**Refillable lotion pump dispenser**

**Who it is for**
- Households and small hotels that want one lasting dispenser for lotion or liquid soap beside the basin.
- It is a bottle with a hand pump on top. The user presses the head and a dose leaves the spout.

**Use**
- One press gives 1 to 2 ml and needs no more than 50 N. The head comes back by itself.
- The spout can be aimed any way round. Lotion falls at least 15 mm clear of the bottle's side.
- The user takes the pump off by hand to refill.
- No more than 15 ml may stay behind when the pump runs dry.

**Size and mass**
- Holds at least 200 ml with the pump fitted.
- At most 205 mm tall, 66 mm across the body and 90 mm over the spout.
- Empty mass 250 to 320 g, so that it feels steady but is still easy to lift.

**Loads and life**
- Survives a 150 N push on the head, also with the spout blocked.
- Can be lifted by its head when full.
- 5,000 presses.

**Surroundings**
- Wet hands, soap and bathroom heat.
- The visible pump parts feel like brushed metal and neither rust nor peel.
- The contents can be seen, but are shaded from light.

**Must fit**
- Neck finish 28/400, so that one pump serves our bottles in several colours: 27.4 mm over the thread, 25 mm at its root, pitch 4.23 mm, finish height 10.2 mm, bore at least 18 mm.
- At least one full turn of thread engaged. Hands tighten it to about 2 N·m.

**Business**
- 200,000 a year.
- Factory cost at most €2.80, bottle included.
- Made by our household-goods shop, which works in plastics and thin metal. Its moulds cannot unscrew a threaded core, and its assembly line has no gluing station.

---

## What the hand asks of the pump

The neck limits the pump's width, and the dose sets its swept volume. The worst load is 150 N on the head. It arrives in two ways:

- With the spout open, the head goes down to its stop and the stop takes 150 N.
- With the spout blocked, the liquid takes it. On a 13 mm bore (133 mm²) that is 1.1 MPa, or 11 bar.

Lifting a full dispenser by its head pulls the pump apart with about 13 N: 5 N of weight and nearly 8 N of spring.

## Main choices

| Choice | Taken | Rejected, and why |
|---|---|---|
| Bottle | Glass, 60 mm across | Plastic with a 1 mm wall weighs about 35 g, far too little for the 250 g minimum. A 50 mm glass body needs about 138 mm of inside height for 200 ml, against 112 mm here, and the dispenser becomes about 209 mm tall |
| Bore | 13 mm, 11 mm stroke | A 16 mm bore with 1.2 mm walls is 18.4 mm outside and does not pass an 18 mm neck. A 10 mm bore needs 12.7 mm of stroke for even 1 ml and leaves only 1 mm a side round an 8 mm stem |
| Visible covers | 0.5 mm stainless shells over plastic | Turning a head uses about 118 g of bar where a drawn shell needs about 10 g of sheet, which the cost aim rules out. Plated plastic can wear through |
| Closure thread | Continuous, on a collapsible core | An unscrewing core is not available. Stripping a full thread off its core stretches the ring from 25.5 to 27.8 mm, or 9%. Six segments under windows suit a plain mould, but engage only 264 degrees |
| Collar to closure | Steel tabs between plastic teeth | Glue is ruled out. A plain press fit loses its grip as the plastic relaxes |

## A heavy bottle

The bottle has 3.2 mm walls and a base up to 9 mm thick. Its glass is about 100 ml × 2.5 g/ml = 250 g. It holds 258 ml to the rim. The pump displaces about 10 ml, so a 240 ml fill leaves about 8 ml of air.

## One dose through the neck

The stroke sweeps 133 mm² × 11 mm = 1.46 ml. The housing is 15.8 mm outside, which leaves 1.1 mm a side in the smallest neck. That gap also carries air down into the bottle.

The housing hangs by its flange on a foam gasket, squeezed from 1.5 to 1 mm on the glass rim. Under 150 N the flange bends over a 3.1 mm lever: 3.0 N/mm × 3.1 mm / (1.6² / 6) = 22 MPa. PP bears about 35 MPa briefly. A 1.2 mm flange would reach 39 MPa.

Two 4 mm glass balls are the valves. Each lifts 1.5 mm, one under a bar in the spring guide and one under a peg in the head.

The spring has eight active coils of 0.9 mm wire, at about 0.95 N/mm. It is fitted at 30 mm from a free 38 mm, so it gives 7.6 N at rest and 18 N pressed. It is then 19 mm long, 10 mm above solid.

## Stops at both ends, and air behind the piston

At the top, the stem's flange meets the retaining cap's tube. This also shuts the air path while the pump rests. When the head goes down, air enters through a groove in that tube and a side hole in the housing.

At the bottom, the stem lands on the spring guide's hollow post. The contact is 13 mm², so 150 N makes 11 MPa. At that point 2.3 mm remains between head rim and collar, 1 mm between the head's boss and the retaining cap, and 0.55 mm between the spout's barrel and the collar's sleeve.

## Steel outside, threads inside

The closure's thread runs 1.05 turns, or 378 degrees, all of it under the 1.1 turns on the glass. It is moulded on a collapsible core, which folds inward instead of unscrewing. Six segments of 44 degrees under windows would let a plain mould open straight, but they fall 96 degrees short of a full turn. At 2 N·m and a friction of 0.15 the closure pulls with about 450 N. The wall above its thread has 112 mm² all round, which makes 4 MPa.

The collar turns the closure through 24 tabs, rolled in between its teeth. At a radius of 14.5 mm, 2 N·m is 138 N, or about 6 N a tab if all share.

The spout is pressed through the head shell into the insert. A 0.2 mm barb holds it, and a notch in its end straddles the ball's peg so that it cannot turn. Head, stem and piston swivel together.

## Pieces, materials and what each process asks

| Piece | Material | Process at 200,000 a year | What it asks of the shape |
|---|---|---|---|
| Bottle | Glass | Bought, blown | Round corners, coarse thread |
| Valve balls (2) | Glass | Bought | Stock 4 mm |
| Collar shell | Stainless 304 | Drawn three times, trimmed, rolled in on the closure | Rim straight until fitted |
| Head shell | Stainless 304 | Drawn twice, side pierced | Hole clear of the corner |
| Spout | Stainless 304 | Tube cut, notched, bent, barb ground | 20 mm bend radius, straight ends |
| Spring | Stainless 304, spring temper | Coiled | Closed ends |
| Housing | PP | Moulded, side pin for the vent | Bore drafted 0.5 degrees |
| Closure | PP | Moulded on a collapsible core | Thread only 1.15 mm deep, so that the folded core clears it |
| Retaining cap | PP | Moulded | Shallow bead that strips |
| Stem | PP | Moulded on two core pins | Pins meet under the ball seat |
| Spring guide | PP | Moulded | Flat on the rim for the gate |
| Head insert | PP | Moulded, side pin for the spout | Gap in the liner for the gate |
| Piston | LDPE | Moulded between splits | No parting line on the sealing edges |
| Dip tube | LDPE | Extruded, cut | One section |
| Gasket | Closed-cell PE foam | Die cut | Flat ring |

## Putting it together without glue

1. Press the insert into the head shell, then press in the spout.
2. Press the piston on the stem. Set the spring on its guide.
3. Drop the inlet ball, the spring on its guide and the oiled piston rod into the housing.
4. Put the closure over the housing and snap on the retaining cap.
5. Push the gasket up to the flange. Slide on the collar shell and roll in its tabs.
6. Drop in the outlet ball and press on the head, with the stem standing on the post.
7. Push in the dip tube and screw the pump on the bottle.

## Verdict on each target

| Target | Verdict |
|---|---|
| 1 to 2 ml a press | Met: 1.46 ml swept |
| Press at most 50 N | To be tested. Estimate: 18 N spring, 6 N lip drag and 13 N for 1 bar make 37 N |
| Head returns | To be tested. Lip drag is estimated at 3 N at rest and 6 N pressed, against 7.6 and 18 N of spring; a tight fit could take most of the margin at rest |
| Spout aims all round | Met: the head's turn has no stop |
| Lotion 15 mm clear | Met: 19 mm |
| Pump comes off by hand | It unscrews, but wet hands are not proven: 2 N·m is 127 N at the skin of the smooth 31.5 mm collar. To be tried with soap; if hands slip, the collar needs a grip |
| At most 15 ml left | Met by geometry: about 10 ml |
| At least 200 ml | Met: 240 ml |
| 205 / 66 / 90 mm | Met: 183.5 / 60 / 81.7 mm |
| 250 to 320 g | Met: 280 to 290 g |
| 150 N on the head | The stop holds by calculation, at 11 of 35 MPa. The flange's 22 MPa leaves out its sharp corner at the barrel, the closure's pull and bathroom heat; it has to be worked out with these, and with a radius that the model lacks. The housing's floor, the 0.55 mm gap as the foam sinks, and the piston's lips and spout's barb at 11 bar are to be tested |
| Lifted by the head | To be tested: the cap's snap is only 0.35 mm high, with a 45 degree face |
| 5,000 presses | To be tested |
| Metal feel, no rust or peeling | Met: bare stainless |
| Plastics in soap and heat | Not shown. Soap can crack strained LDPE, and heat speeds creep in PP; the piston's grade has to be chosen for this and soaked warm |
| Contents visible but shaded | Met: amber glass |
| 28/400 neck | Fits the nominal neck, with 0.4 mm over the thread and 0.5 mm at its root. The tolerances of neck and closure have yet to be added up |
| One full turn engaged | 378 degrees with the foam at 1 mm, but under 360 once it is thinner than 0.68 mm. Its thickness under 450 N has to be measured; if it sinks further, a firmer foam is needed |
| 2 N·m | To be tested. The closure's 4 MPa is a lasting load, under which PP creeps, and the collar's widest tabs bear first |
| No unscrewing core, no glue | Met |
| €2.80 | Not costed. Thin shells and push-together joints serve it; the closure's collapsible core makes a dearer mould and has to be counted in |

Two smaller trade-offs remain. The collar has about 2 degrees of play each way on the closure, and the stem's 0.1 mm of play a side lets the head rock slightly.

design.py (build123d, millimetres) builds the pieces and their assembly, and ends with product, the parts list, where each made piece names the folder of its shop programs. Its other words: bodies: what moves as one, the first standing still; joins: how the copies of a body hold; joints: a tree, each at 0 in the pose drawn; holds_by: the pair that keeps a setting, or hand, or load; flexible: thin and springy; stops: copies that meet at the end of a range; springs: their two ends; order: each copy with the way it comes from, and how far; show: about six seconds of the product at work; set: formed after fitting; comes_out: pulls right out; yearly: how many are made in a year; spec: the ratings, loads, sizes and flows of such a product; lead: screwed in along its way.

FILE: design.py
"""Lotion dispenser: an amber glass bottle with a two-ball piston pump under stainless covers."""
from math import cos, radians, sin, tan

from build123d import *


WALL, RIB, ROOT_R = 1.2, 1, 0.3  # moulded walls, ribs and inside corners
DRAFT_ANGLE = 0.5
DRAFT = tan(radians(DRAFT_ANGLE))
DECK = 1.6  # flange and decks, which carry the hand and the thread's pull
GRIP = 0.1  # interference a side of the sealing press fits
RING, RING_W = 0.15, 1.2  # the beads that lock those fits
PLAY = 0.15  # running clearance a side
LEAD_IN = 0.4
GATE_FLAT = 0.6  # room for a gate's vestige on a rim that fits in a bore
SHEET = 0.5  # drawn shells

# Bottle
BOTTLE_D, SHOULDER_Z, SHOULDER_RISE, SHOULDER_R = 60, 124.5, 1.5, 2
BASE_T, HEEL_R = 9, 4
GLASS, INSIDE_R, PUSH_UP, FOOT_D = 3.2, 5, 1.5, 48  # wall and underside
RIM_Z, RIM_R, NECK_BORE, NECK_RING_D, NECK_RING_R = 138.5, 0.5, 19, 27, 0.8

# Neck finish GPI/SPI 28/400, on bottle and closure
NECK_T, NECK_E, NECK_H, NECK_S, NECK_THREAD_W = 27.4, 25, 10.2, 1.2, 2.4
PITCH, TURNS, FLANK = 25.4 / 6, 1.1, tan(radians(30))
CLOSURE_T, CLOSURE_E, CLOSURE_THREAD_W = 27.8, 25.5, 2
CLOSURE_TURNS = 1.05  # continuous, moulded on a collapsible core

# Stainless covers and spout
COLLAR_D, COLLAR_H, COLLAR_R, STEP_R, SLEEVE_D = 31.5, 15.5, 2, 1, 22.5
SLEEVE_H, SLEEVE_R, SLEEVE_HOLE = 16, 1.5, 12  # the sleeve's top
ROLL_D, ROLL_R, ROLL_ANGLE = 28.4, 1.5, 65  # the collar's rim, rolled in under the closure
TABS, TAB_W, GAP_ANGLE = 24, 1.4, 45  # past GAP_ANGLE of the roll the rim is cut into tabs
NOTCH_W, TOOTH_D, TOOTH_UP = 2.4, 29.8, 0.15  # the closure's teeth stand between them, clear of the die
HEAD_Z, HEAD_D, HEAD_H, DOME_R, HEAD_R = 156.5, 26.5, 27, 30, 1.5
SPOUT_D, SPOUT_WALL, SPOUT_UP, SPOUT_HOLE = 5.5, 0.5, 18.5, 5.6
SPOUT_KNEE, SPOUT_TIP, SPOUT_ANGLE, SPOUT_R = 38, 14, 28, 20
BARB_L, BARB_H, GROOVE_L, RAMP_L = 1.6, 0.2, 1, 1  # on the spout's inner end
SPOUT_NOTCH = 2.5  # in that end; it straddles the insert's peg, so that the spout cannot turn
SPOUT_GRIP, SOCKET_WALL = 0.06, 1.5  # less than GRIP, since the PP alone takes the strain

# Housing and dip tube
BARREL_D, BARREL_L, SOCKET_L, TUBE_D = 15.8, 45, 10, 6
TUBE_WALL, TUBE_SLANT, TUBE_GAP, FLOOR, GUSSET_H = 1, 30, 2, 2, 7
FLANGE_D, TOP_H, VENT_D, VENT_DOWN = 25.2, 9, 1.5, 4
SNAP, SNAP_UP, SNAP_LAND = 0.35, 6, 1  # bead for the retaining cap

# Pump
BORE, STROKE = 13, 11  # sweeps 1.46 ml
GASKET_HOLE, GASKET_T, GASKET_SQUEEZED = 15.3, 1.5, 1
CLOSURE_D, CLOSURE_H = 30.4, COLLAR_H - 2 * SHEET
CAP_D, CAP_SKIRT, CAP_TUBE_L = 19, 5.3, 16.1
CAP_PLAY, CAP_LAND, CAP_GAP = 0.1, 2.5, 1  # the stem's bearing, and room under the pressed head
AIR_GROOVE_W, AIR_GROOVE_H = 2, 0.5  # in the cap
STEM_D, STEM_END_D, STEM_GRIP_L, STEM_FLANGE_D, STEM_FOOT_L = 8, 7.4, 8, 10.6, 8.5
PISTON_D, PISTON_CUP, PISTON_WEB, HUB_D = 12.2, 10.7, 2, 9.4
LIP_L, LIP_T, LIP_TAPER, LIP_END = 3.5, 0.8, 1.5, 0.25  # each lip thins toward its end
LIP_LEAD, LIP_GRIP = 0.1, 0.11  # its sealing edge, which at rest the bore bends in by LIP_GRIP
INSERT_SETBACK, INSERT_BAND, INSERT_GRIP = 0.5, 4, 0.15  # the straight band grips the head shell
BOSS_D, CHAMBER_D, PEG_D, LINER_GAP = 9.6, 6.6, 1.8, 9  # in the insert
BALL_D, BALL_LIFT, BALL_ROOM_D, OUTLET_DOWN = 4, 1.5, 5.4, 4  # both valves
SEAT_ANGLE, THROAT_D, THROAT_L = 30, 3, 0.8
GUIDE_D, POST_BORE, POST_SLOT, CAGE_H = 12.2, 5, 1.5, 2
WIRE, SPRING_D, COILS, SPRING_FREE = 0.9, 10, 8, 38  # 7.6 N at rest, 18 N pressed

# Heights above the counter, at rest
HOUSING_Z = RIM_Z + GASKET_SQUEEZED  # underside of the flange
CLOSURE_Z = HOUSING_Z + 2 * DECK  # top of the closure
COLLAR_Z = CLOSURE_Z + SHEET - COLLAR_H  # tips of the collar's tabs
CAP_Z = HOUSING_Z + TOP_H  # underside of the cap's deck
STEM_Z = CAP_Z - CAP_TUBE_L  # upper stop
POST_Z = STEM_Z - WALL - STEM_FOOT_L - STROKE  # lower stop
BOSS_Z = CAP_Z + DECK + CAP_GAP + STROKE  # underside of the insert's boss
STEM_TOP_Z = BOSS_Z + STEM_GRIP_L
STEM_RING_Z = BOSS_Z + STEM_GRIP_L / 4
PISTON_Z = STEM_Z - WALL - LIP_L - PISTON_WEB / 2
LEDGE_Z = HOUSING_Z - BARREL_L
SPRING_Z = LEDGE_Z + WALL
SPRING_FITTED = PISTON_Z - PISTON_WEB / 2 - SPRING_Z
INLET_Z = SPRING_Z - BALL_LIFT - BALL_D / 2
OUTLET_Z = STEM_TOP_Z - OUTLET_DOWN
SEAT_SLOPE = tan(radians(SEAT_ANGLE))
SEAT_H = (BALL_ROOM_D - THROAT_D) / 2 / SEAT_SLOPE
THROAT_DROP = BALL_D / 2 / sin(radians(SEAT_ANGLE)) - THROAT_D / 2 / SEAT_SLOPE  # under a ball's centre
TUBE_Z = INLET_Z - THROAT_DROP - THROAT_L
TUBE_L = TUBE_Z - BASE_T - TUBE_GAP - TUBE_D / 2 * tan(radians(TUBE_SLANT))
THREAD_Z = RIM_Z - NECK_S - NECK_THREAD_W / 2 - TURNS * PITCH  # lower end of the glass thread


def section(*corners):
    """Half section to revolve, from corners (r, z) or (r, z, fillet)."""
    with BuildSketch(Plane.XZ) as half:
        Polygon(*[c[:2] for c in corners], align=None)
        for r, z, radius in (c for c in corners if len(c) == 3):
            fillet(half.vertices().sort_by_distance((r, z, 0))[0], radius)
    return half.sketch


def dome_section(radius, inset):
    """Half section of the head, its dome set in from the outer face."""
    with BuildSketch(Plane.XZ) as half:
        with Locations((0, HEAD_H - DOME_R)):
            Circle(DOME_R - inset)
        Rectangle(radius, 2 * HEAD_H, align=Align.MIN, mode=Mode.INTERSECT)
        fillet(half.vertices().sort_by_distance((radius, HEAD_H, 0))[0], HEAD_R - inset)
    return half.sketch


def collar_section(inset, rim=None):
    """Half section of collar and sleeve, set in from the outer face: rolled in, or straight down to the height rim."""
    skirt, sleeve = COLLAR_D / 2 - inset, SLEEVE_D / 2 - inset
    step, top = COLLAR_H - inset, COLLAR_H + SLEEVE_H - inset
    rolled = (0, roll_at(0, inset)), (skirt, roll_at(skirt, inset), ROLL_R - inset)
    return section(*(rolled if rim is None else ((0, rim), (skirt, rim))), (skirt, step, COLLAR_R - inset),
                   (sleeve, step, STEP_R + inset), (sleeve, top, SLEEVE_R - inset), (0, top))


def roll_at(r, inset):
    """Height of the tabs' slope above their tips at a radius, set in from the outer face."""
    return (r - ROLL_D / 2) / tan(radians(ROLL_ANGLE)) + inset / sin(radians(ROLL_ANGLE))


def roll_centre():
    """Centre (r, z) of the rim's bend."""
    r = COLLAR_D / 2 - ROLL_R
    return r, roll_at(r, ROLL_R)


def between_tabs(width, *corners):
    """A ring with these corners (r, z), less a radial lane of this width at each tab."""
    with BuildPart() as ring:
        revolve(section(*corners))
        with PolarLocations(ROLL_D / 2, TABS):
            Box(3 * ROLL_R, width, COLLAR_H, mode=Mode.SUBTRACT)
    return ring.part


def thread(root_d, crest_d, width, z, turns):
    """Right-hand ridge of the neck finish, rising from z and rooted a little in its wall."""
    depth = (crest_d - root_d) / 2
    root, crest = root_d / 2 - depth / 4, crest_d / 2
    foot, tip = width / 2 + abs(depth) / 4 * FLANK, width / 2 - abs(depth) * FLANK
    with BuildPart() as ridge:
        with BuildLine():
            Helix(PITCH, turns * PITCH, root_d / 2, center=(0, 0, z))
        sweep(section((root, z - foot), (crest, z - tip, tip), (crest, z + tip, tip), (root, z + foot)), is_frenet=True)
    return ridge.part


def bore_at(z):
    """Radius of the pump bore at a height; it is nominal at mid-stroke."""
    return BORE / 2 + DRAFT * (z - PISTON_Z + STROKE / 2)


def lip_end(z):
    """Outer radius of a lip's end face, at a height above the piston's middle; the sealing edge lies just behind it."""
    return bore_at(PISTON_Z + z) + LIP_GRIP - LIP_LEAD / 2


def barb_corners():
    """Corners (r, distance from the head's axis) of the spout's barb and the groove behind it."""
    r, root, ramp = SPOUT_D / 2, SPOUT_D / 2 - BARB_H, BARB_L + GROOVE_L
    return (root, 0), (r, BARB_L), (root, BARB_L), (root, ramp), (r, ramp + RAMP_L)


def stem_at(z):
    """Radius of the stem's tapered top at a height."""
    return STEM_END_D / 2 - DRAFT * (z - BOSS_Z)


def bead(r, z, height):
    """Corners, going up, of a locking bead on a wall of radius r."""
    return (r, z - RING_W / 2), (r + height, z), (r, z + RING_W / 2)


def make_bottle():
    """Origin: the middle of the base."""
    r, foot, ring, neck = BOTTLE_D / 2, FOOT_D / 2, NECK_RING_D / 2, NECK_E / 2
    neck_z, finish_z = SHOULDER_Z + SHOULDER_RISE, RIM_Z - NECK_H
    with BuildPart() as bottle:
        revolve(section((0, PUSH_UP), (foot - HEEL_R, PUSH_UP, HEEL_R), (foot, 0, HEEL_R), (r, 0, HEEL_R),
                        (r, SHOULDER_Z, SHOULDER_R), (ring, neck_z, NECK_RING_R), (ring, finish_z, NECK_RING_R),
                        (neck, finish_z), (neck, RIM_Z, RIM_R), (0, RIM_Z)))
        revolve(section((0, BASE_T), (r - GLASS, BASE_T, INSIDE_R), (r - GLASS, SHOULDER_Z - GLASS, INSIDE_R),
                        (NECK_BORE / 2, neck_z - GLASS, GLASS), (NECK_BORE / 2, RIM_Z), (0, RIM_Z)), mode=Mode.SUBTRACT)
        add(thread(NECK_E, NECK_T, NECK_THREAD_W, THREAD_Z, TURNS))
    return bottle.part


def make_collar_shell():
    """As fitted, with the tabs of its rim rolled in between the closure's teeth. Origin: the middle of the rim."""
    r, z = roll_centre()
    with BuildPart() as shell:
        revolve(collar_section(0))
        revolve(collar_section(SHEET), mode=Mode.SUBTRACT)
        add(between_tabs(TAB_W, (0, 0), (r + z / tan(radians(GAP_ANGLE)), 0), (r, z), (0, z)), mode=Mode.SUBTRACT)
        Cylinder(ROLL_D / 2, COLLAR_H, mode=Mode.SUBTRACT)
        Hole(SLEEVE_HOLE / 2)
    return shell.part


def spout_plane(out):
    """Across the spout, so far out from the head's axis."""
    return Plane((-out, 0, SPOUT_UP), z_dir=(-1, 0, 0))


def spout_socket():
    """The room for the spout in the insert: lead-in, seal, and the neck that the barb snaps through."""
    neck, clear, mouth = SPOUT_D / 2 - BARB_H, SPOUT_D / 2 + GRIP, HEAD_D / 2 - SHEET - LEAD_IN
    seal, start, ramp = SPOUT_D / 2 - SPOUT_GRIP, BARB_L - GRIP, BARB_L + GROOVE_L
    with BuildPart() as room:
        bore = section((0, start), (neck, start), (neck, ramp), (seal, ramp + RAMP_L), (seal, mouth - LEAD_IN),
                       (clear, mouth), (clear, HEAD_D), (0, HEAD_D))
        revolve(spout_plane(0) * bore, Axis((0, 0, SPOUT_UP), (1, 0, 0)))
    return room.part


def make_head_shell():
    """Origin: the middle of the rim."""
    with BuildPart() as shell:
        revolve(dome_section(HEAD_D / 2, 0))
        revolve(dome_section(HEAD_D / 2 - SHEET, SHEET), mode=Mode.SUBTRACT)
        with BuildSketch(spout_plane(0)):
            Circle(SPOUT_HOLE / 2)
        extrude(amount=HEAD_D, mode=Mode.SUBTRACT)
    return shell.part


def make_spout():
    """Origin: its inner end, on the head's axis."""
    angle = radians(SPOUT_ANGLE)
    tip = (-SPOUT_KNEE - SPOUT_TIP * cos(angle), -SPOUT_TIP * sin(angle))
    with BuildPart() as spout:
        with BuildLine(Plane.XZ):
            FilletPolyline((0, 0), (-SPOUT_KNEE, 0), tip, radius=SPOUT_R)
        with BuildSketch(Plane.YZ):
            Circle(SPOUT_D / 2)
            Circle(SPOUT_D / 2 - SPOUT_WALL, mode=Mode.SUBTRACT)
        sweep()
        barb = section(*barb_corners(), (SPOUT_D, BARB_L + GROOVE_L + RAMP_L), (SPOUT_D, 0))
        revolve(Rot(0, -90, 0) * barb, Axis.X, mode=Mode.SUBTRACT)
        Hole(SPOUT_NOTCH / 2)
    return spout.part


def make_head_insert():
    """Leads from the stem to the spout, which also pins it in the shell. Origin: as the head shell."""
    outer, inner, boss = HEAD_D / 2 - SHEET + INSERT_GRIP, SLEEVE_D / 2 + 2 * PLAY, BOSS_D / 2
    foot, step, roof = BOSS_Z - HEAD_Z, STEM_TOP_Z - HEAD_Z, SPOUT_UP + SPOUT_D / 2
    mouth, lean = stem_at(BOSS_Z) - GRIP, DRAFT * HEAD_H
    peg_end = OUTLET_Z + BALL_D / 2 + BALL_LIFT - HEAD_Z
    with BuildPart() as insert:
        # Liner, which keeps the steel of head and sleeve apart
        revolve(section((inner, SPOUT_UP), (inner + lean, INSERT_SETBACK), (outer - lean, INSERT_SETBACK),
                        (outer, SPOUT_UP - INSERT_BAND / 2), (outer, SPOUT_UP + INSERT_BAND / 2),
                        (outer - lean, HEAD_H), (inner + lean, HEAD_H)))
        # Boss, cored from above
        revolve(section((0, foot), (boss, foot), (boss + lean, SPOUT_UP), (boss, HEAD_H), (boss - WALL + lean, HEAD_H),
                        (boss - WALL, roof + DECK, ROOT_R), (0, roof + DECK)))
        # Web between them, and the barrel for the spout
        with Locations((0, 0, SPOUT_UP)):
            Cylinder(inner + lean, WALL)
        fillet(insert.edges(Select.LAST).filter_by(GeomType.CIRCLE), ROOT_R)
        with BuildSketch(spout_plane(0)):
            Circle(SPOUT_D / 2 + SOCKET_WALL)
        extrude(amount=inner + lean)
        # Liner and boss both bear on the dome
        revolve(dome_section(outer, SHEET), mode=Mode.INTERSECT)
        # Gap in the liner, where a flat on the web keeps the gate's vestige off the shell
        for way in (1, -1):
            with BuildSketch(Plane((0, outer, SPOUT_UP + way * WALL / 2), x_dir=(1, 0, 0), z_dir=(0, 0, way))):
                Rectangle(LINER_GAP, LINER_GAP)
            extrude(amount=HEAD_H, taper=-2 * DRAFT_ANGLE, mode=Mode.SUBTRACT)
        split(bisect_by=Plane.XZ.offset(GATE_FLAT + SHEET - HEAD_D / 2))
        # Taper socket for the stem
        revolve(section((0, foot), (mouth + LEAD_IN / 2, foot), (mouth, foot + LEAD_IN),
                        *bead(stem_at(STEM_RING_Z) - GRIP, STEM_RING_Z - HEAD_Z, RING),
                        (stem_at(STEM_TOP_Z) - GRIP, step), (0, step)), mode=Mode.SUBTRACT)
        # Chamber, with a flat that the spout's barb catches on, and the peg that stops the outlet ball
        with BuildSketch(Plane.XY.offset(step)):
            Circle(CHAMBER_D / 2)
            split(bisect_by=Plane.YZ.offset(-BARB_L - DRAFT * (roof - step)))
        extrude(amount=roof - step, taper=DRAFT_ANGLE, mode=Mode.SUBTRACT)
        revolve(section((0, peg_end), (PEG_D / 2, peg_end), (PEG_D / 2 + lean, roof), (0, roof)))
        add(spout_socket(), mode=Mode.SUBTRACT)
    return insert.part


def make_closure():
    """Threaded ring inside the collar, whose torque the teeth take. Origin: the middle of its top."""
    outer, root, crest, hole = CLOSURE_D / 2, CLOSURE_T / 2, CLOSURE_E / 2, BARREL_D / 2 + SNAP + PLAY
    lean, rim, start = DRAFT * CLOSURE_H, RIM_Z - CLOSURE_Z, (TURNS - CLOSURE_TURNS) / 2
    mouth, tooth, foot = root + lean / 2, TOOTH_D / 2, COLLAR_Z - CLOSURE_Z
    below = (NECK_THREAD_W + CLOSURE_THREAD_W - (CLOSURE_T - NECK_E) * FLANK) / 2
    with BuildPart() as closure:
        # Beside the flange the wall is thicker, which braces the deck against the thread's pull
        revolve(section((hole, 0), (hole, -DECK), (crest, -DECK), (crest + lean / 2, rim), (root - lean / 2, rim),
                        (mouth, foot + roll_at(mouth, SHEET)), (outer, foot + roll_at(outer, SHEET), ROLL_R - SHEET),
                        (outer - 1.5 * lean, 0, COLLAR_R - SHEET)))
        # Screwed tight, the thread bears on the glass thread's underside
        ridge = thread(CLOSURE_T, CLOSURE_E, CLOSURE_THREAD_W, THREAD_Z - below - CLOSURE_Z + start * PITCH,
                       CLOSURE_TURNS)
        add(Rot(0, 0, 360 * start) * ridge)
        # Teeth with square flanks, chamfered to the slope of the tabs
        chamfer_r = ROLL_D / 2 + TOOTH_UP * tan(radians(ROLL_ANGLE))
        add(Pos(0, 0, foot) * between_tabs(NOTCH_W, (mouth, TOOTH_UP), (chamfer_r, TOOTH_UP), (tooth, roll_at(tooth, 0)),
                                           (tooth, ROLL_R), (mouth, ROLL_R)))
    return closure.part


def make_gasket():
    """Drawn as cut; the glass rim sinks a third of the way into it. Origin: the middle of its underside."""
    with BuildPart() as gasket:
        with BuildSketch():
            Circle(FLANGE_D / 2)
            Circle(GASKET_HOLE / 2, mode=Mode.SUBTRACT)
        extrude(amount=GASKET_T)
    return gasket.part


def make_housing():
    """Pump cylinder with the inlet seat. Origin: the underside of the flange."""
    r, socket, nose = BARREL_D / 2, TUBE_D / 2 - GRIP, TUBE_D / 2 + WALL
    room, mouth = BALL_ROOM_D / 2, bore_at(CAP_Z)
    floor, stop, lean = -BARREL_L - FLOOR, TUBE_Z - HOUSING_Z, DRAFT * SOCKET_L
    throat, end = stop + THROAT_L, stop - SOCKET_L
    with BuildPart() as housing:
        # Four gussets under the floor
        with BuildSketch(Plane.XY.offset(floor)):
            Rectangle(BARREL_D, RIB)
            Rectangle(RIB, BARREL_D)
        extrude(amount=-GUSSET_H, taper=1)
        revolve(section((0, floor), (r - 1.5 * WALL, floor), (socket, floor - GUSSET_H), (0, floor - GUSSET_H)),
                mode=Mode.INTERSECT)
        # Nose, barrel and flange
        revolve(section((0, end), (nose - 2 * lean, end), (nose, floor, ROOT_R), (r + DRAFT * floor, floor, WALL),
                        (r, 0), (FLANGE_D / 2, 0), (FLANGE_D / 2, DECK), (0, DECK)))
        # Neck, with a pilot for the closure and the bead for the retaining cap
        revolve(section((0, DECK), (r + SNAP, DECK), (r + SNAP, 2 * DECK), (r, 2 * DECK + SNAP), (r, SNAP_UP),
                        (r + SNAP, SNAP_UP + SNAP), (r + SNAP, SNAP_UP + SNAP_LAND), (r, TOP_H), (0, TOP_H)))
        # Bore, down to the ledge for the spring guide
        revolve(section((0, -BARREL_L), (bore_at(LEDGE_Z), -BARREL_L), (mouth, TOP_H - WALL),
                        (mouth + LEAD_IN, TOP_H), (0, TOP_H)), mode=Mode.SUBTRACT)
        # Taper socket whose bead bites into the soft tube, throat and ball seat
        revolve(section((0, end), (socket + LEAD_IN, end), (socket, end + 2 * LEAD_IN),
                        *bead(socket, end + 2 * LEAD_IN + RING_W, -RING / 2), (socket - lean, stop),
                        (THROAT_D / 2, stop), (THROAT_D / 2, throat), (room, throat + SEAT_H),
                        (room + lean / 2, -BARREL_L), (0, -BARREL_L)), mode=Mode.SUBTRACT)
        # Vent into the bottle, above the piston
        with BuildSketch(Plane.YZ), Locations((0, -VENT_DOWN)):
            Circle(VENT_D / 2)
        extrude(amount=BARREL_D, mode=Mode.SUBTRACT)
    return housing.part

def make_retaining_cap():
    """Snaps tight on the housing; its deck guides the stem and its tube stops it. Origin: the underside of the deck."""
    r, barb, guide, tube = CAP_D / 2, BARREL_D / 2 - GRIP, STEM_D / 2 + CAP_PLAY, STEM_FLANGE_D / 2
    catch, lean, groove = SNAP_UP - TOP_H, DRAFT * CAP_TUBE_L, AIR_GROOVE_W / 2
    with BuildPart() as cap:
        revolve(section((guide, DECK), (guide, DECK - CAP_LAND), (guide + lean, -CAP_TUBE_L), (tube, -CAP_TUBE_L),
                        (tube + lean, 0, ROOT_R), (barb + SNAP / 2, 0), (barb + SNAP, catch + SNAP_LAND),
                        (barb + SNAP, catch + SNAP), (barb, catch), (barb, catch - SNAP_LAND),
                        (barb + LEAD_IN, -CAP_SKIRT), (r, -CAP_SKIRT), (r - lean, DECK, WALL)))
        # Air groove down the tube; at rest the stem's flange shuts its lower end
        with Locations((guide + AIR_GROOVE_H - groove, 0, (DECK - CAP_TUBE_L) / 2)):
            Cone(groove + lean, groove, CAP_TUBE_L + DECK, mode=Mode.SUBTRACT)
    return cap.part

def make_stem():
    """Hollow rod with the outlet seat, a barb for the piston and a bead for the head. Origin: the top of the flange."""
    top, end, throat = STEM_TOP_Z - STEM_Z, -WALL - STEM_FOOT_L, OUTLET_Z - THROAT_DROP - STEM_Z
    foot, barb, bore, neck = STEM_END_D / 2, -WALL - LIP_L - PISTON_WEB, BALL_ROOM_D / 2, THROAT_D / 2
    boss = BOSS_Z - STEM_Z
    with BuildPart() as stem:
        revolve(section((0, end), (foot - LEAD_IN / 2, end), (foot + RING, barb - RING), (foot, barb),
                        (foot, -WALL - ROOT_R), (foot + ROOT_R, -WALL),
                        (STEM_FLANGE_D / 2, -WALL), (STEM_FLANGE_D / 2, 0), (STEM_D / 2, 0),
                        (STEM_D / 2, boss), (stem_at(BOSS_Z), boss), *bead(stem_at(STEM_RING_Z), STEM_RING_Z - STEM_Z, RING),
                        (stem_at(STEM_TOP_Z), top), (0, top)))
        revolve(section((0, end), (bore, end), (bore - DRAFT * (throat - end), throat - SEAT_H), (neck, throat - THROAT_L),
                        (neck, throat), (bore, throat + SEAT_H), (bore + DRAFT * OUTLET_DOWN, top), (0, top)),
                mode=Mode.SUBTRACT)
    return stem.part


def make_piston():
    """Drawn as moulded. Pressure spreads its lower lip, and suction its upper one. Origin: the middle of its web."""
    hole, hub, waist, web = STEM_END_D / 2, HUB_D / 2, PISTON_D / 2, PISTON_WEB / 2
    tip = web + LIP_L
    with BuildPart() as piston:
        for way in (1, -1):
            end = lip_end(way * tip)
            edge = end + LIP_LEAD / 2
            knee = edge - (edge - waist) * LIP_TAPER / LIP_L - LIP_T
            revolve(section((hub, 0), (hub, way * web), (PISTON_CUP / 2, way * web, ROOT_R),
                            (knee, way * (tip - LIP_TAPER)), (end - LIP_END, way * tip), (end, way * tip),
                            (edge, way * (tip - LIP_LEAD)), (waist, way * web), (waist, 0)))
        # Hub: it grips the stem above the web, so that the lips keep their size
        revolve(section((hole, -web), (hole, web), (hole - GRIP, web + ROOT_R), (hole - GRIP, tip - ROOT_R), (hole, tip),
                        (hub, tip), (hub + DRAFT * LIP_L, web), (hub, -web)))
    return piston.part


def make_spring_guide():
    """Spring seat; its hollow post steadies the coil and stops the stem, also as the head is pressed on.
    Origin: its underside."""
    post, bore, room, top = STEM_END_D / 2, POST_BORE / 2, BALL_ROOM_D / 2, POST_Z - LEDGE_Z
    lean = DRAFT * top
    with BuildPart() as guide:
        revolve(section((room, 0), (GUIDE_D / 2, 0), (GUIDE_D / 2, WALL), (post, WALL, ROOT_R), (post - lean, top),
                        (bore + lean, top), (bore, WALL), (room, WALL)))
        # Bar that cages the inlet ball
        with Locations((0, 0, WALL)):
            Box(BALL_ROOM_D, WALL, CAGE_H, align=(Align.CENTER, Align.CENTER, Align.MIN))
        # Slots that pass the lotion while the stem stands on the post
        with Locations((0, 0, top)):
            Box(POST_SLOT, GUIDE_D, 2 * POST_SLOT, mode=Mode.SUBTRACT)
        # Flat that keeps the gate's vestige off the housing's bore
        split(bisect_by=Plane.XZ.offset(GATE_FLAT - GUIDE_D / 2))
    return guide.part


def make_spring():
    """The coil's envelope at its fitted length."""
    with BuildPart() as spring:
        with BuildSketch():
            Circle(SPRING_D / 2)
            Circle(SPRING_D / 2 - WIRE, mode=Mode.SUBTRACT)
        extrude(amount=SPRING_FITTED)
    return spring.part


def make_dip_tube():
    """Origin: its upper end."""
    with BuildPart() as tube:
        with BuildSketch():
            Circle(TUBE_D / 2)
            Circle(TUBE_D / 2 - TUBE_WALL, mode=Mode.SUBTRACT)
        extrude(amount=-TUBE_L - TUBE_D)
        split(bisect_by=Plane(Location((0, 0, -TUBE_L), (0, -TUBE_SLANT, 0))))  # slanted end
    return tube.part


def make_valve_ball():
    with BuildPart() as ball:
        Sphere(BALL_D / 2)
    return ball.part


if __name__ == "__main__":
    ball = make_valve_ball()
    assembly = Compound(children=[
        Location((0, 0, 0)) * make_bottle(),  # Bottle-1
        Location((0, 0, HOUSING_Z - GASKET_T)) * make_gasket(),  # Gasket-1
        Location((0, 0, HOUSING_Z)) * make_housing(),  # Housing-1
        Location((0, 0, TUBE_Z)) * make_dip_tube(),  # Dip tube-1
        Location((0, 0, INLET_Z)) * ball,  # Valve ball-1
        Location((0, 0, LEDGE_Z)) * make_spring_guide(),  # Spring guide-1
        Location((0, 0, SPRING_Z)) * make_spring(),  # Spring-1
        Location((0, 0, PISTON_Z)) * make_piston(),  # Piston-1
        Location((0, 0, STEM_Z)) * make_stem(),  # Stem-1
        Location((0, 0, OUTLET_Z)) * ball,  # Valve ball-2
        Location((0, 0, CLOSURE_Z)) * make_closure(),  # Closure-1
        Location((0, 0, CAP_Z)) * make_retaining_cap(),  # Retaining cap-1
        Location((0, 0, COLLAR_Z)) * make_collar_shell(),  # Collar shell-1
        Location((0, 0, HEAD_Z)) * make_head_insert(),  # Head insert-1
        Location((0, 0, HEAD_Z)) * make_head_shell(),  # Head shell-1
        Location((0, 0, HEAD_Z + SPOUT_UP)) * make_spout(),  # Spout-1
    ])

UP, DOWN = [0, 0, 1], [0, 0, -1]
STAINLESS = {"material": "stainless steel 304", "finish": "brushed stainless steel"}
PP = {"material": "PP", "finish": "white plastic"}
LDPE = {"material": "LDPE", "finish": "white plastic"}
TUBE_MOUTH = [0, 0, TUBE_Z - TUBE_L + TUBE_D]
SPOUT_MOUTH = [-SPOUT_KNEE - (SPOUT_TIP - SPOUT_D) * cos(radians(SPOUT_ANGLE)), 0,
               HEAD_Z + SPOUT_UP - (SPOUT_TIP - SPOUT_D) * sin(radians(SPOUT_ANGLE))]

product = {
    "name": "Lotion pump dispenser",
    "yearly": 200000,
    "pieces": {
        "Bottle": {"bought": "glass bottle 240 ml, neck 28/400", "material": "glass", "finish": "#fa9600 clear glass"},
        "Valve ball": {"bought": "glass ball 4 mm", "material": "glass", "finish": "clear"},
        "Collar shell": {"folder": "collar_shell", **STAINLESS, "set": True},
        "Head shell": {"folder": "head_shell", **STAINLESS},
        "Spout": {"folder": "spout", **STAINLESS},
        # The wire is drawn to spring temper
        "Spring": {"folder": "spring", "material": "stainless steel 304", "finish": "stainless steel"},
        "Head insert": {"folder": "head_insert", **PP},
        "Closure": {"folder": "closure", **PP},
        "Housing": {"folder": "housing", **PP},
        "Retaining cap": {"folder": "retaining_cap", **PP},
        "Stem": {"folder": "stem", **PP},
        "Spring guide": {"folder": "spring_guide", **PP},
        "Piston": {"folder": "piston", **LDPE, "flexible": True},  # only its lips bend
        "Dip tube": {"folder": "dip_tube", **LDPE, "flexible": True},
        "Gasket": {"folder": "gasket", "material": "foam", "finish": "white foam"},  # closed-cell PE
    },
    "bodies": {
        "bottle": ["Bottle-1"],
        # Closure and collar shell can turn on the housing while the gasket holds it still
        "pump": ["Housing-1", "Gasket-1", "Dip tube-1", "Spring guide-1", "Spring-1", "Closure-1", "Retaining cap-1",
                 "Collar shell-1"],
        "plunger": ["Stem-1", "Piston-1", "Head insert-1", "Head shell-1", "Spout-1"],
        "inlet ball": ["Valve ball-1"],
        "outlet ball": ["Valve ball-2"],
    },
    "joins": [
        ["Retaining cap-1", "Housing-1", "snap"],
        ["Spring guide-1", "Housing-1", "rests"],  # the spring holds it down on its ledge
        ["Gasket-1", "Housing-1", "press"],  # stretched on by 3%
        ["Dip tube-1", "Housing-1", "press"],
        ["Collar shell-1", "Closure-1", "stake"],  # the tabs are rolled under its rim, between its teeth
        ["Piston-1", "Stem-1", "press"],
        ["Head insert-1", "Stem-1", "press"],
        ["Head shell-1", "Head insert-1", "press"],
        ["Spout-1", "Head insert-1", "press"],  # seals; its barb holds it in
    ],
    "joints": [
        {"name": "collar", "type": "screw", "on": "bottle", "moves": "pump", "at": [0, 0, RIM_Z], "axis": UP,
         "pitch": PITCH, "range": [0, 720], "comes_out": True, "holds_by": ["Gasket-1", "Bottle-1"]},
        {"name": "head", "type": "turn-slide", "on": "pump", "moves": "plunger", "at": [0, 0, STEM_Z], "axis": UP,
         "range": {"slide": [-STROKE, 0]}},  # swivels all round; the lips' friction keeps the aim
        # The balls are free in their cages, not on slides
        {"name": "inlet", "type": "slide", "on": "pump", "moves": "inlet ball", "at": [0, 0, INLET_Z], "axis": UP,
         "range": [0, BALL_LIFT], "holds_by": "load"},
        {"name": "outlet", "type": "slide", "on": "plunger", "moves": "outlet ball", "at": [0, 0, OUTLET_Z], "axis": UP,
         "range": [0, BALL_LIFT], "holds_by": "load"},
    ],
    "stops": [
        {"joint": "head.slide", "at": 0, "between": ["Stem-1", "Retaining cap-1"]},
        {"joint": "head.slide", "at": -STROKE, "between": ["Stem-1", "Spring guide-1"]},
        {"joint": "inlet", "at": 0, "between": ["Valve ball-1", "Housing-1"]},
        {"joint": "inlet", "at": BALL_LIFT, "between": ["Valve ball-1", "Spring guide-1"]},
        {"joint": "outlet", "at": 0, "between": ["Valve ball-2", "Stem-1"]},
        {"joint": "outlet", "at": BALL_LIFT, "between": ["Valve ball-2", "Head insert-1"]},
    ],
    "springs": [{"copy": "Spring-1", "from": ["pump", [0, 0, SPRING_Z]],
                 "to": ["plunger", [0, 0, SPRING_Z + SPRING_FITTED]]}],
    "order": [
        {"put": ["Bottle-1"]},
        {"group": "head", "steps": [
            {"put": ["Head shell-1"]},
            {"put": ["Head insert-1"], "from": DOWN, "travel": 30},
            {"put": ["Spout-1"], "from": [-1, 0, 0], "travel": 16},
        ]},
        {"group": "piston rod", "steps": [
            {"put": ["Stem-1"]},
            {"put": ["Piston-1"], "from": DOWN, "travel": 15},
        ]},
        {"group": "spring", "steps": [
            {"put": ["Spring guide-1"]},
            {"put": ["Spring-1"], "from": UP, "travel": 20},  # goes on at its free length
        ]},
        {"group": "pump", "steps": [
            {"put": ["Housing-1"]},
            {"put": ["Valve ball-1"], "from": UP, "travel": 60},
            {"put": ["@spring"], "from": UP, "travel": 55},
            {"put": ["@piston rod"], "from": UP, "travel": 30},  # the lips are wetted with silicone oil
            {"put": ["Closure-1"], "from": UP, "travel": 45},
            {"put": ["Retaining cap-1"], "from": UP, "travel": 45},
            {"put": ["Gasket-1"], "from": DOWN, "travel": 65},
            {"put": ["Collar shell-1"], "from": UP, "travel": 45},
            {"put": ["Valve ball-2"], "from": UP, "travel": 10},
            {"put": ["@head"], "from": UP, "travel": 20},  # pressed home with the stem down on the guide's post
            {"put": ["Dip tube-1"], "from": DOWN, "travel": 15},
        ]},
        {"put": ["@pump"], "path": [[0, 0, 2.5 * PITCH], [0, 0, 125]], "lead": PITCH, "at": [0, 0, RIM_Z]},
    ],
    "show": [
        {"move": {"head.turn": 40}, "seconds": 0.8},
        *2 * [{"move": {"outlet": BALL_LIFT}, "seconds": 0.1},
              {"move": {"head.slide": -STROKE}, "seconds": 0.9},
              {"move": {"outlet": 0}, "seconds": 0.1},
              {"move": {"inlet": BALL_LIFT}, "seconds": 0.1},
              {"move": {"head.slide": 0}, "seconds": 0.9},
              {"move": {"inlet": 0}, "seconds": 0.1}],
        {"move": {"head.turn": 0}, "seconds": 0.8},
    ],
    "spec": {
        "size": [80, BOTTLE_D, 185],
        "grams": 280,
        # A hand's full force on the head and on its stop, and the pressure that it makes behind a clogged spout
        "loads": [{"on": "Head shell-1", "newtons": 150, "way": DOWN, "at": [0, 0, HEAD_Z + HEAD_H]},
                  {"on": "Spring guide-1", "newtons": 150, "way": DOWN, "at": [0, 0, POST_Z]},
                  {"in": "Housing-1", "bar": 11}],
        "flows": [
            # The balls lift for flow toward the spout; seated, they shut only against flow back
            {"of": "lotion", "bar": 1, "in": TUBE_MOUTH, "out": SPOUT_MOUTH,
             "open": {"inlet": BALL_LIFT, "outlet": BALL_LIFT}},
            {"of": "lotion", "bar": 1, "in": SPOUT_MOUTH, "out": TUBE_MOUTH,
             "open": {"inlet": BALL_LIFT, "outlet": BALL_LIFT}, "shut": {"inlet": 0, "outlet": 0}},
            {"of": "air", "bar": 0, "in": [CAP_D / 2, 0, CAP_Z + STROKE / 2],
             "out": [0, BOTTLE_D / 4, SHOULDER_Z - 2 * GLASS],
             "open": {"head.slide": -STROKE}, "shut": {"head.slide": 0}},
        ],
    },
}
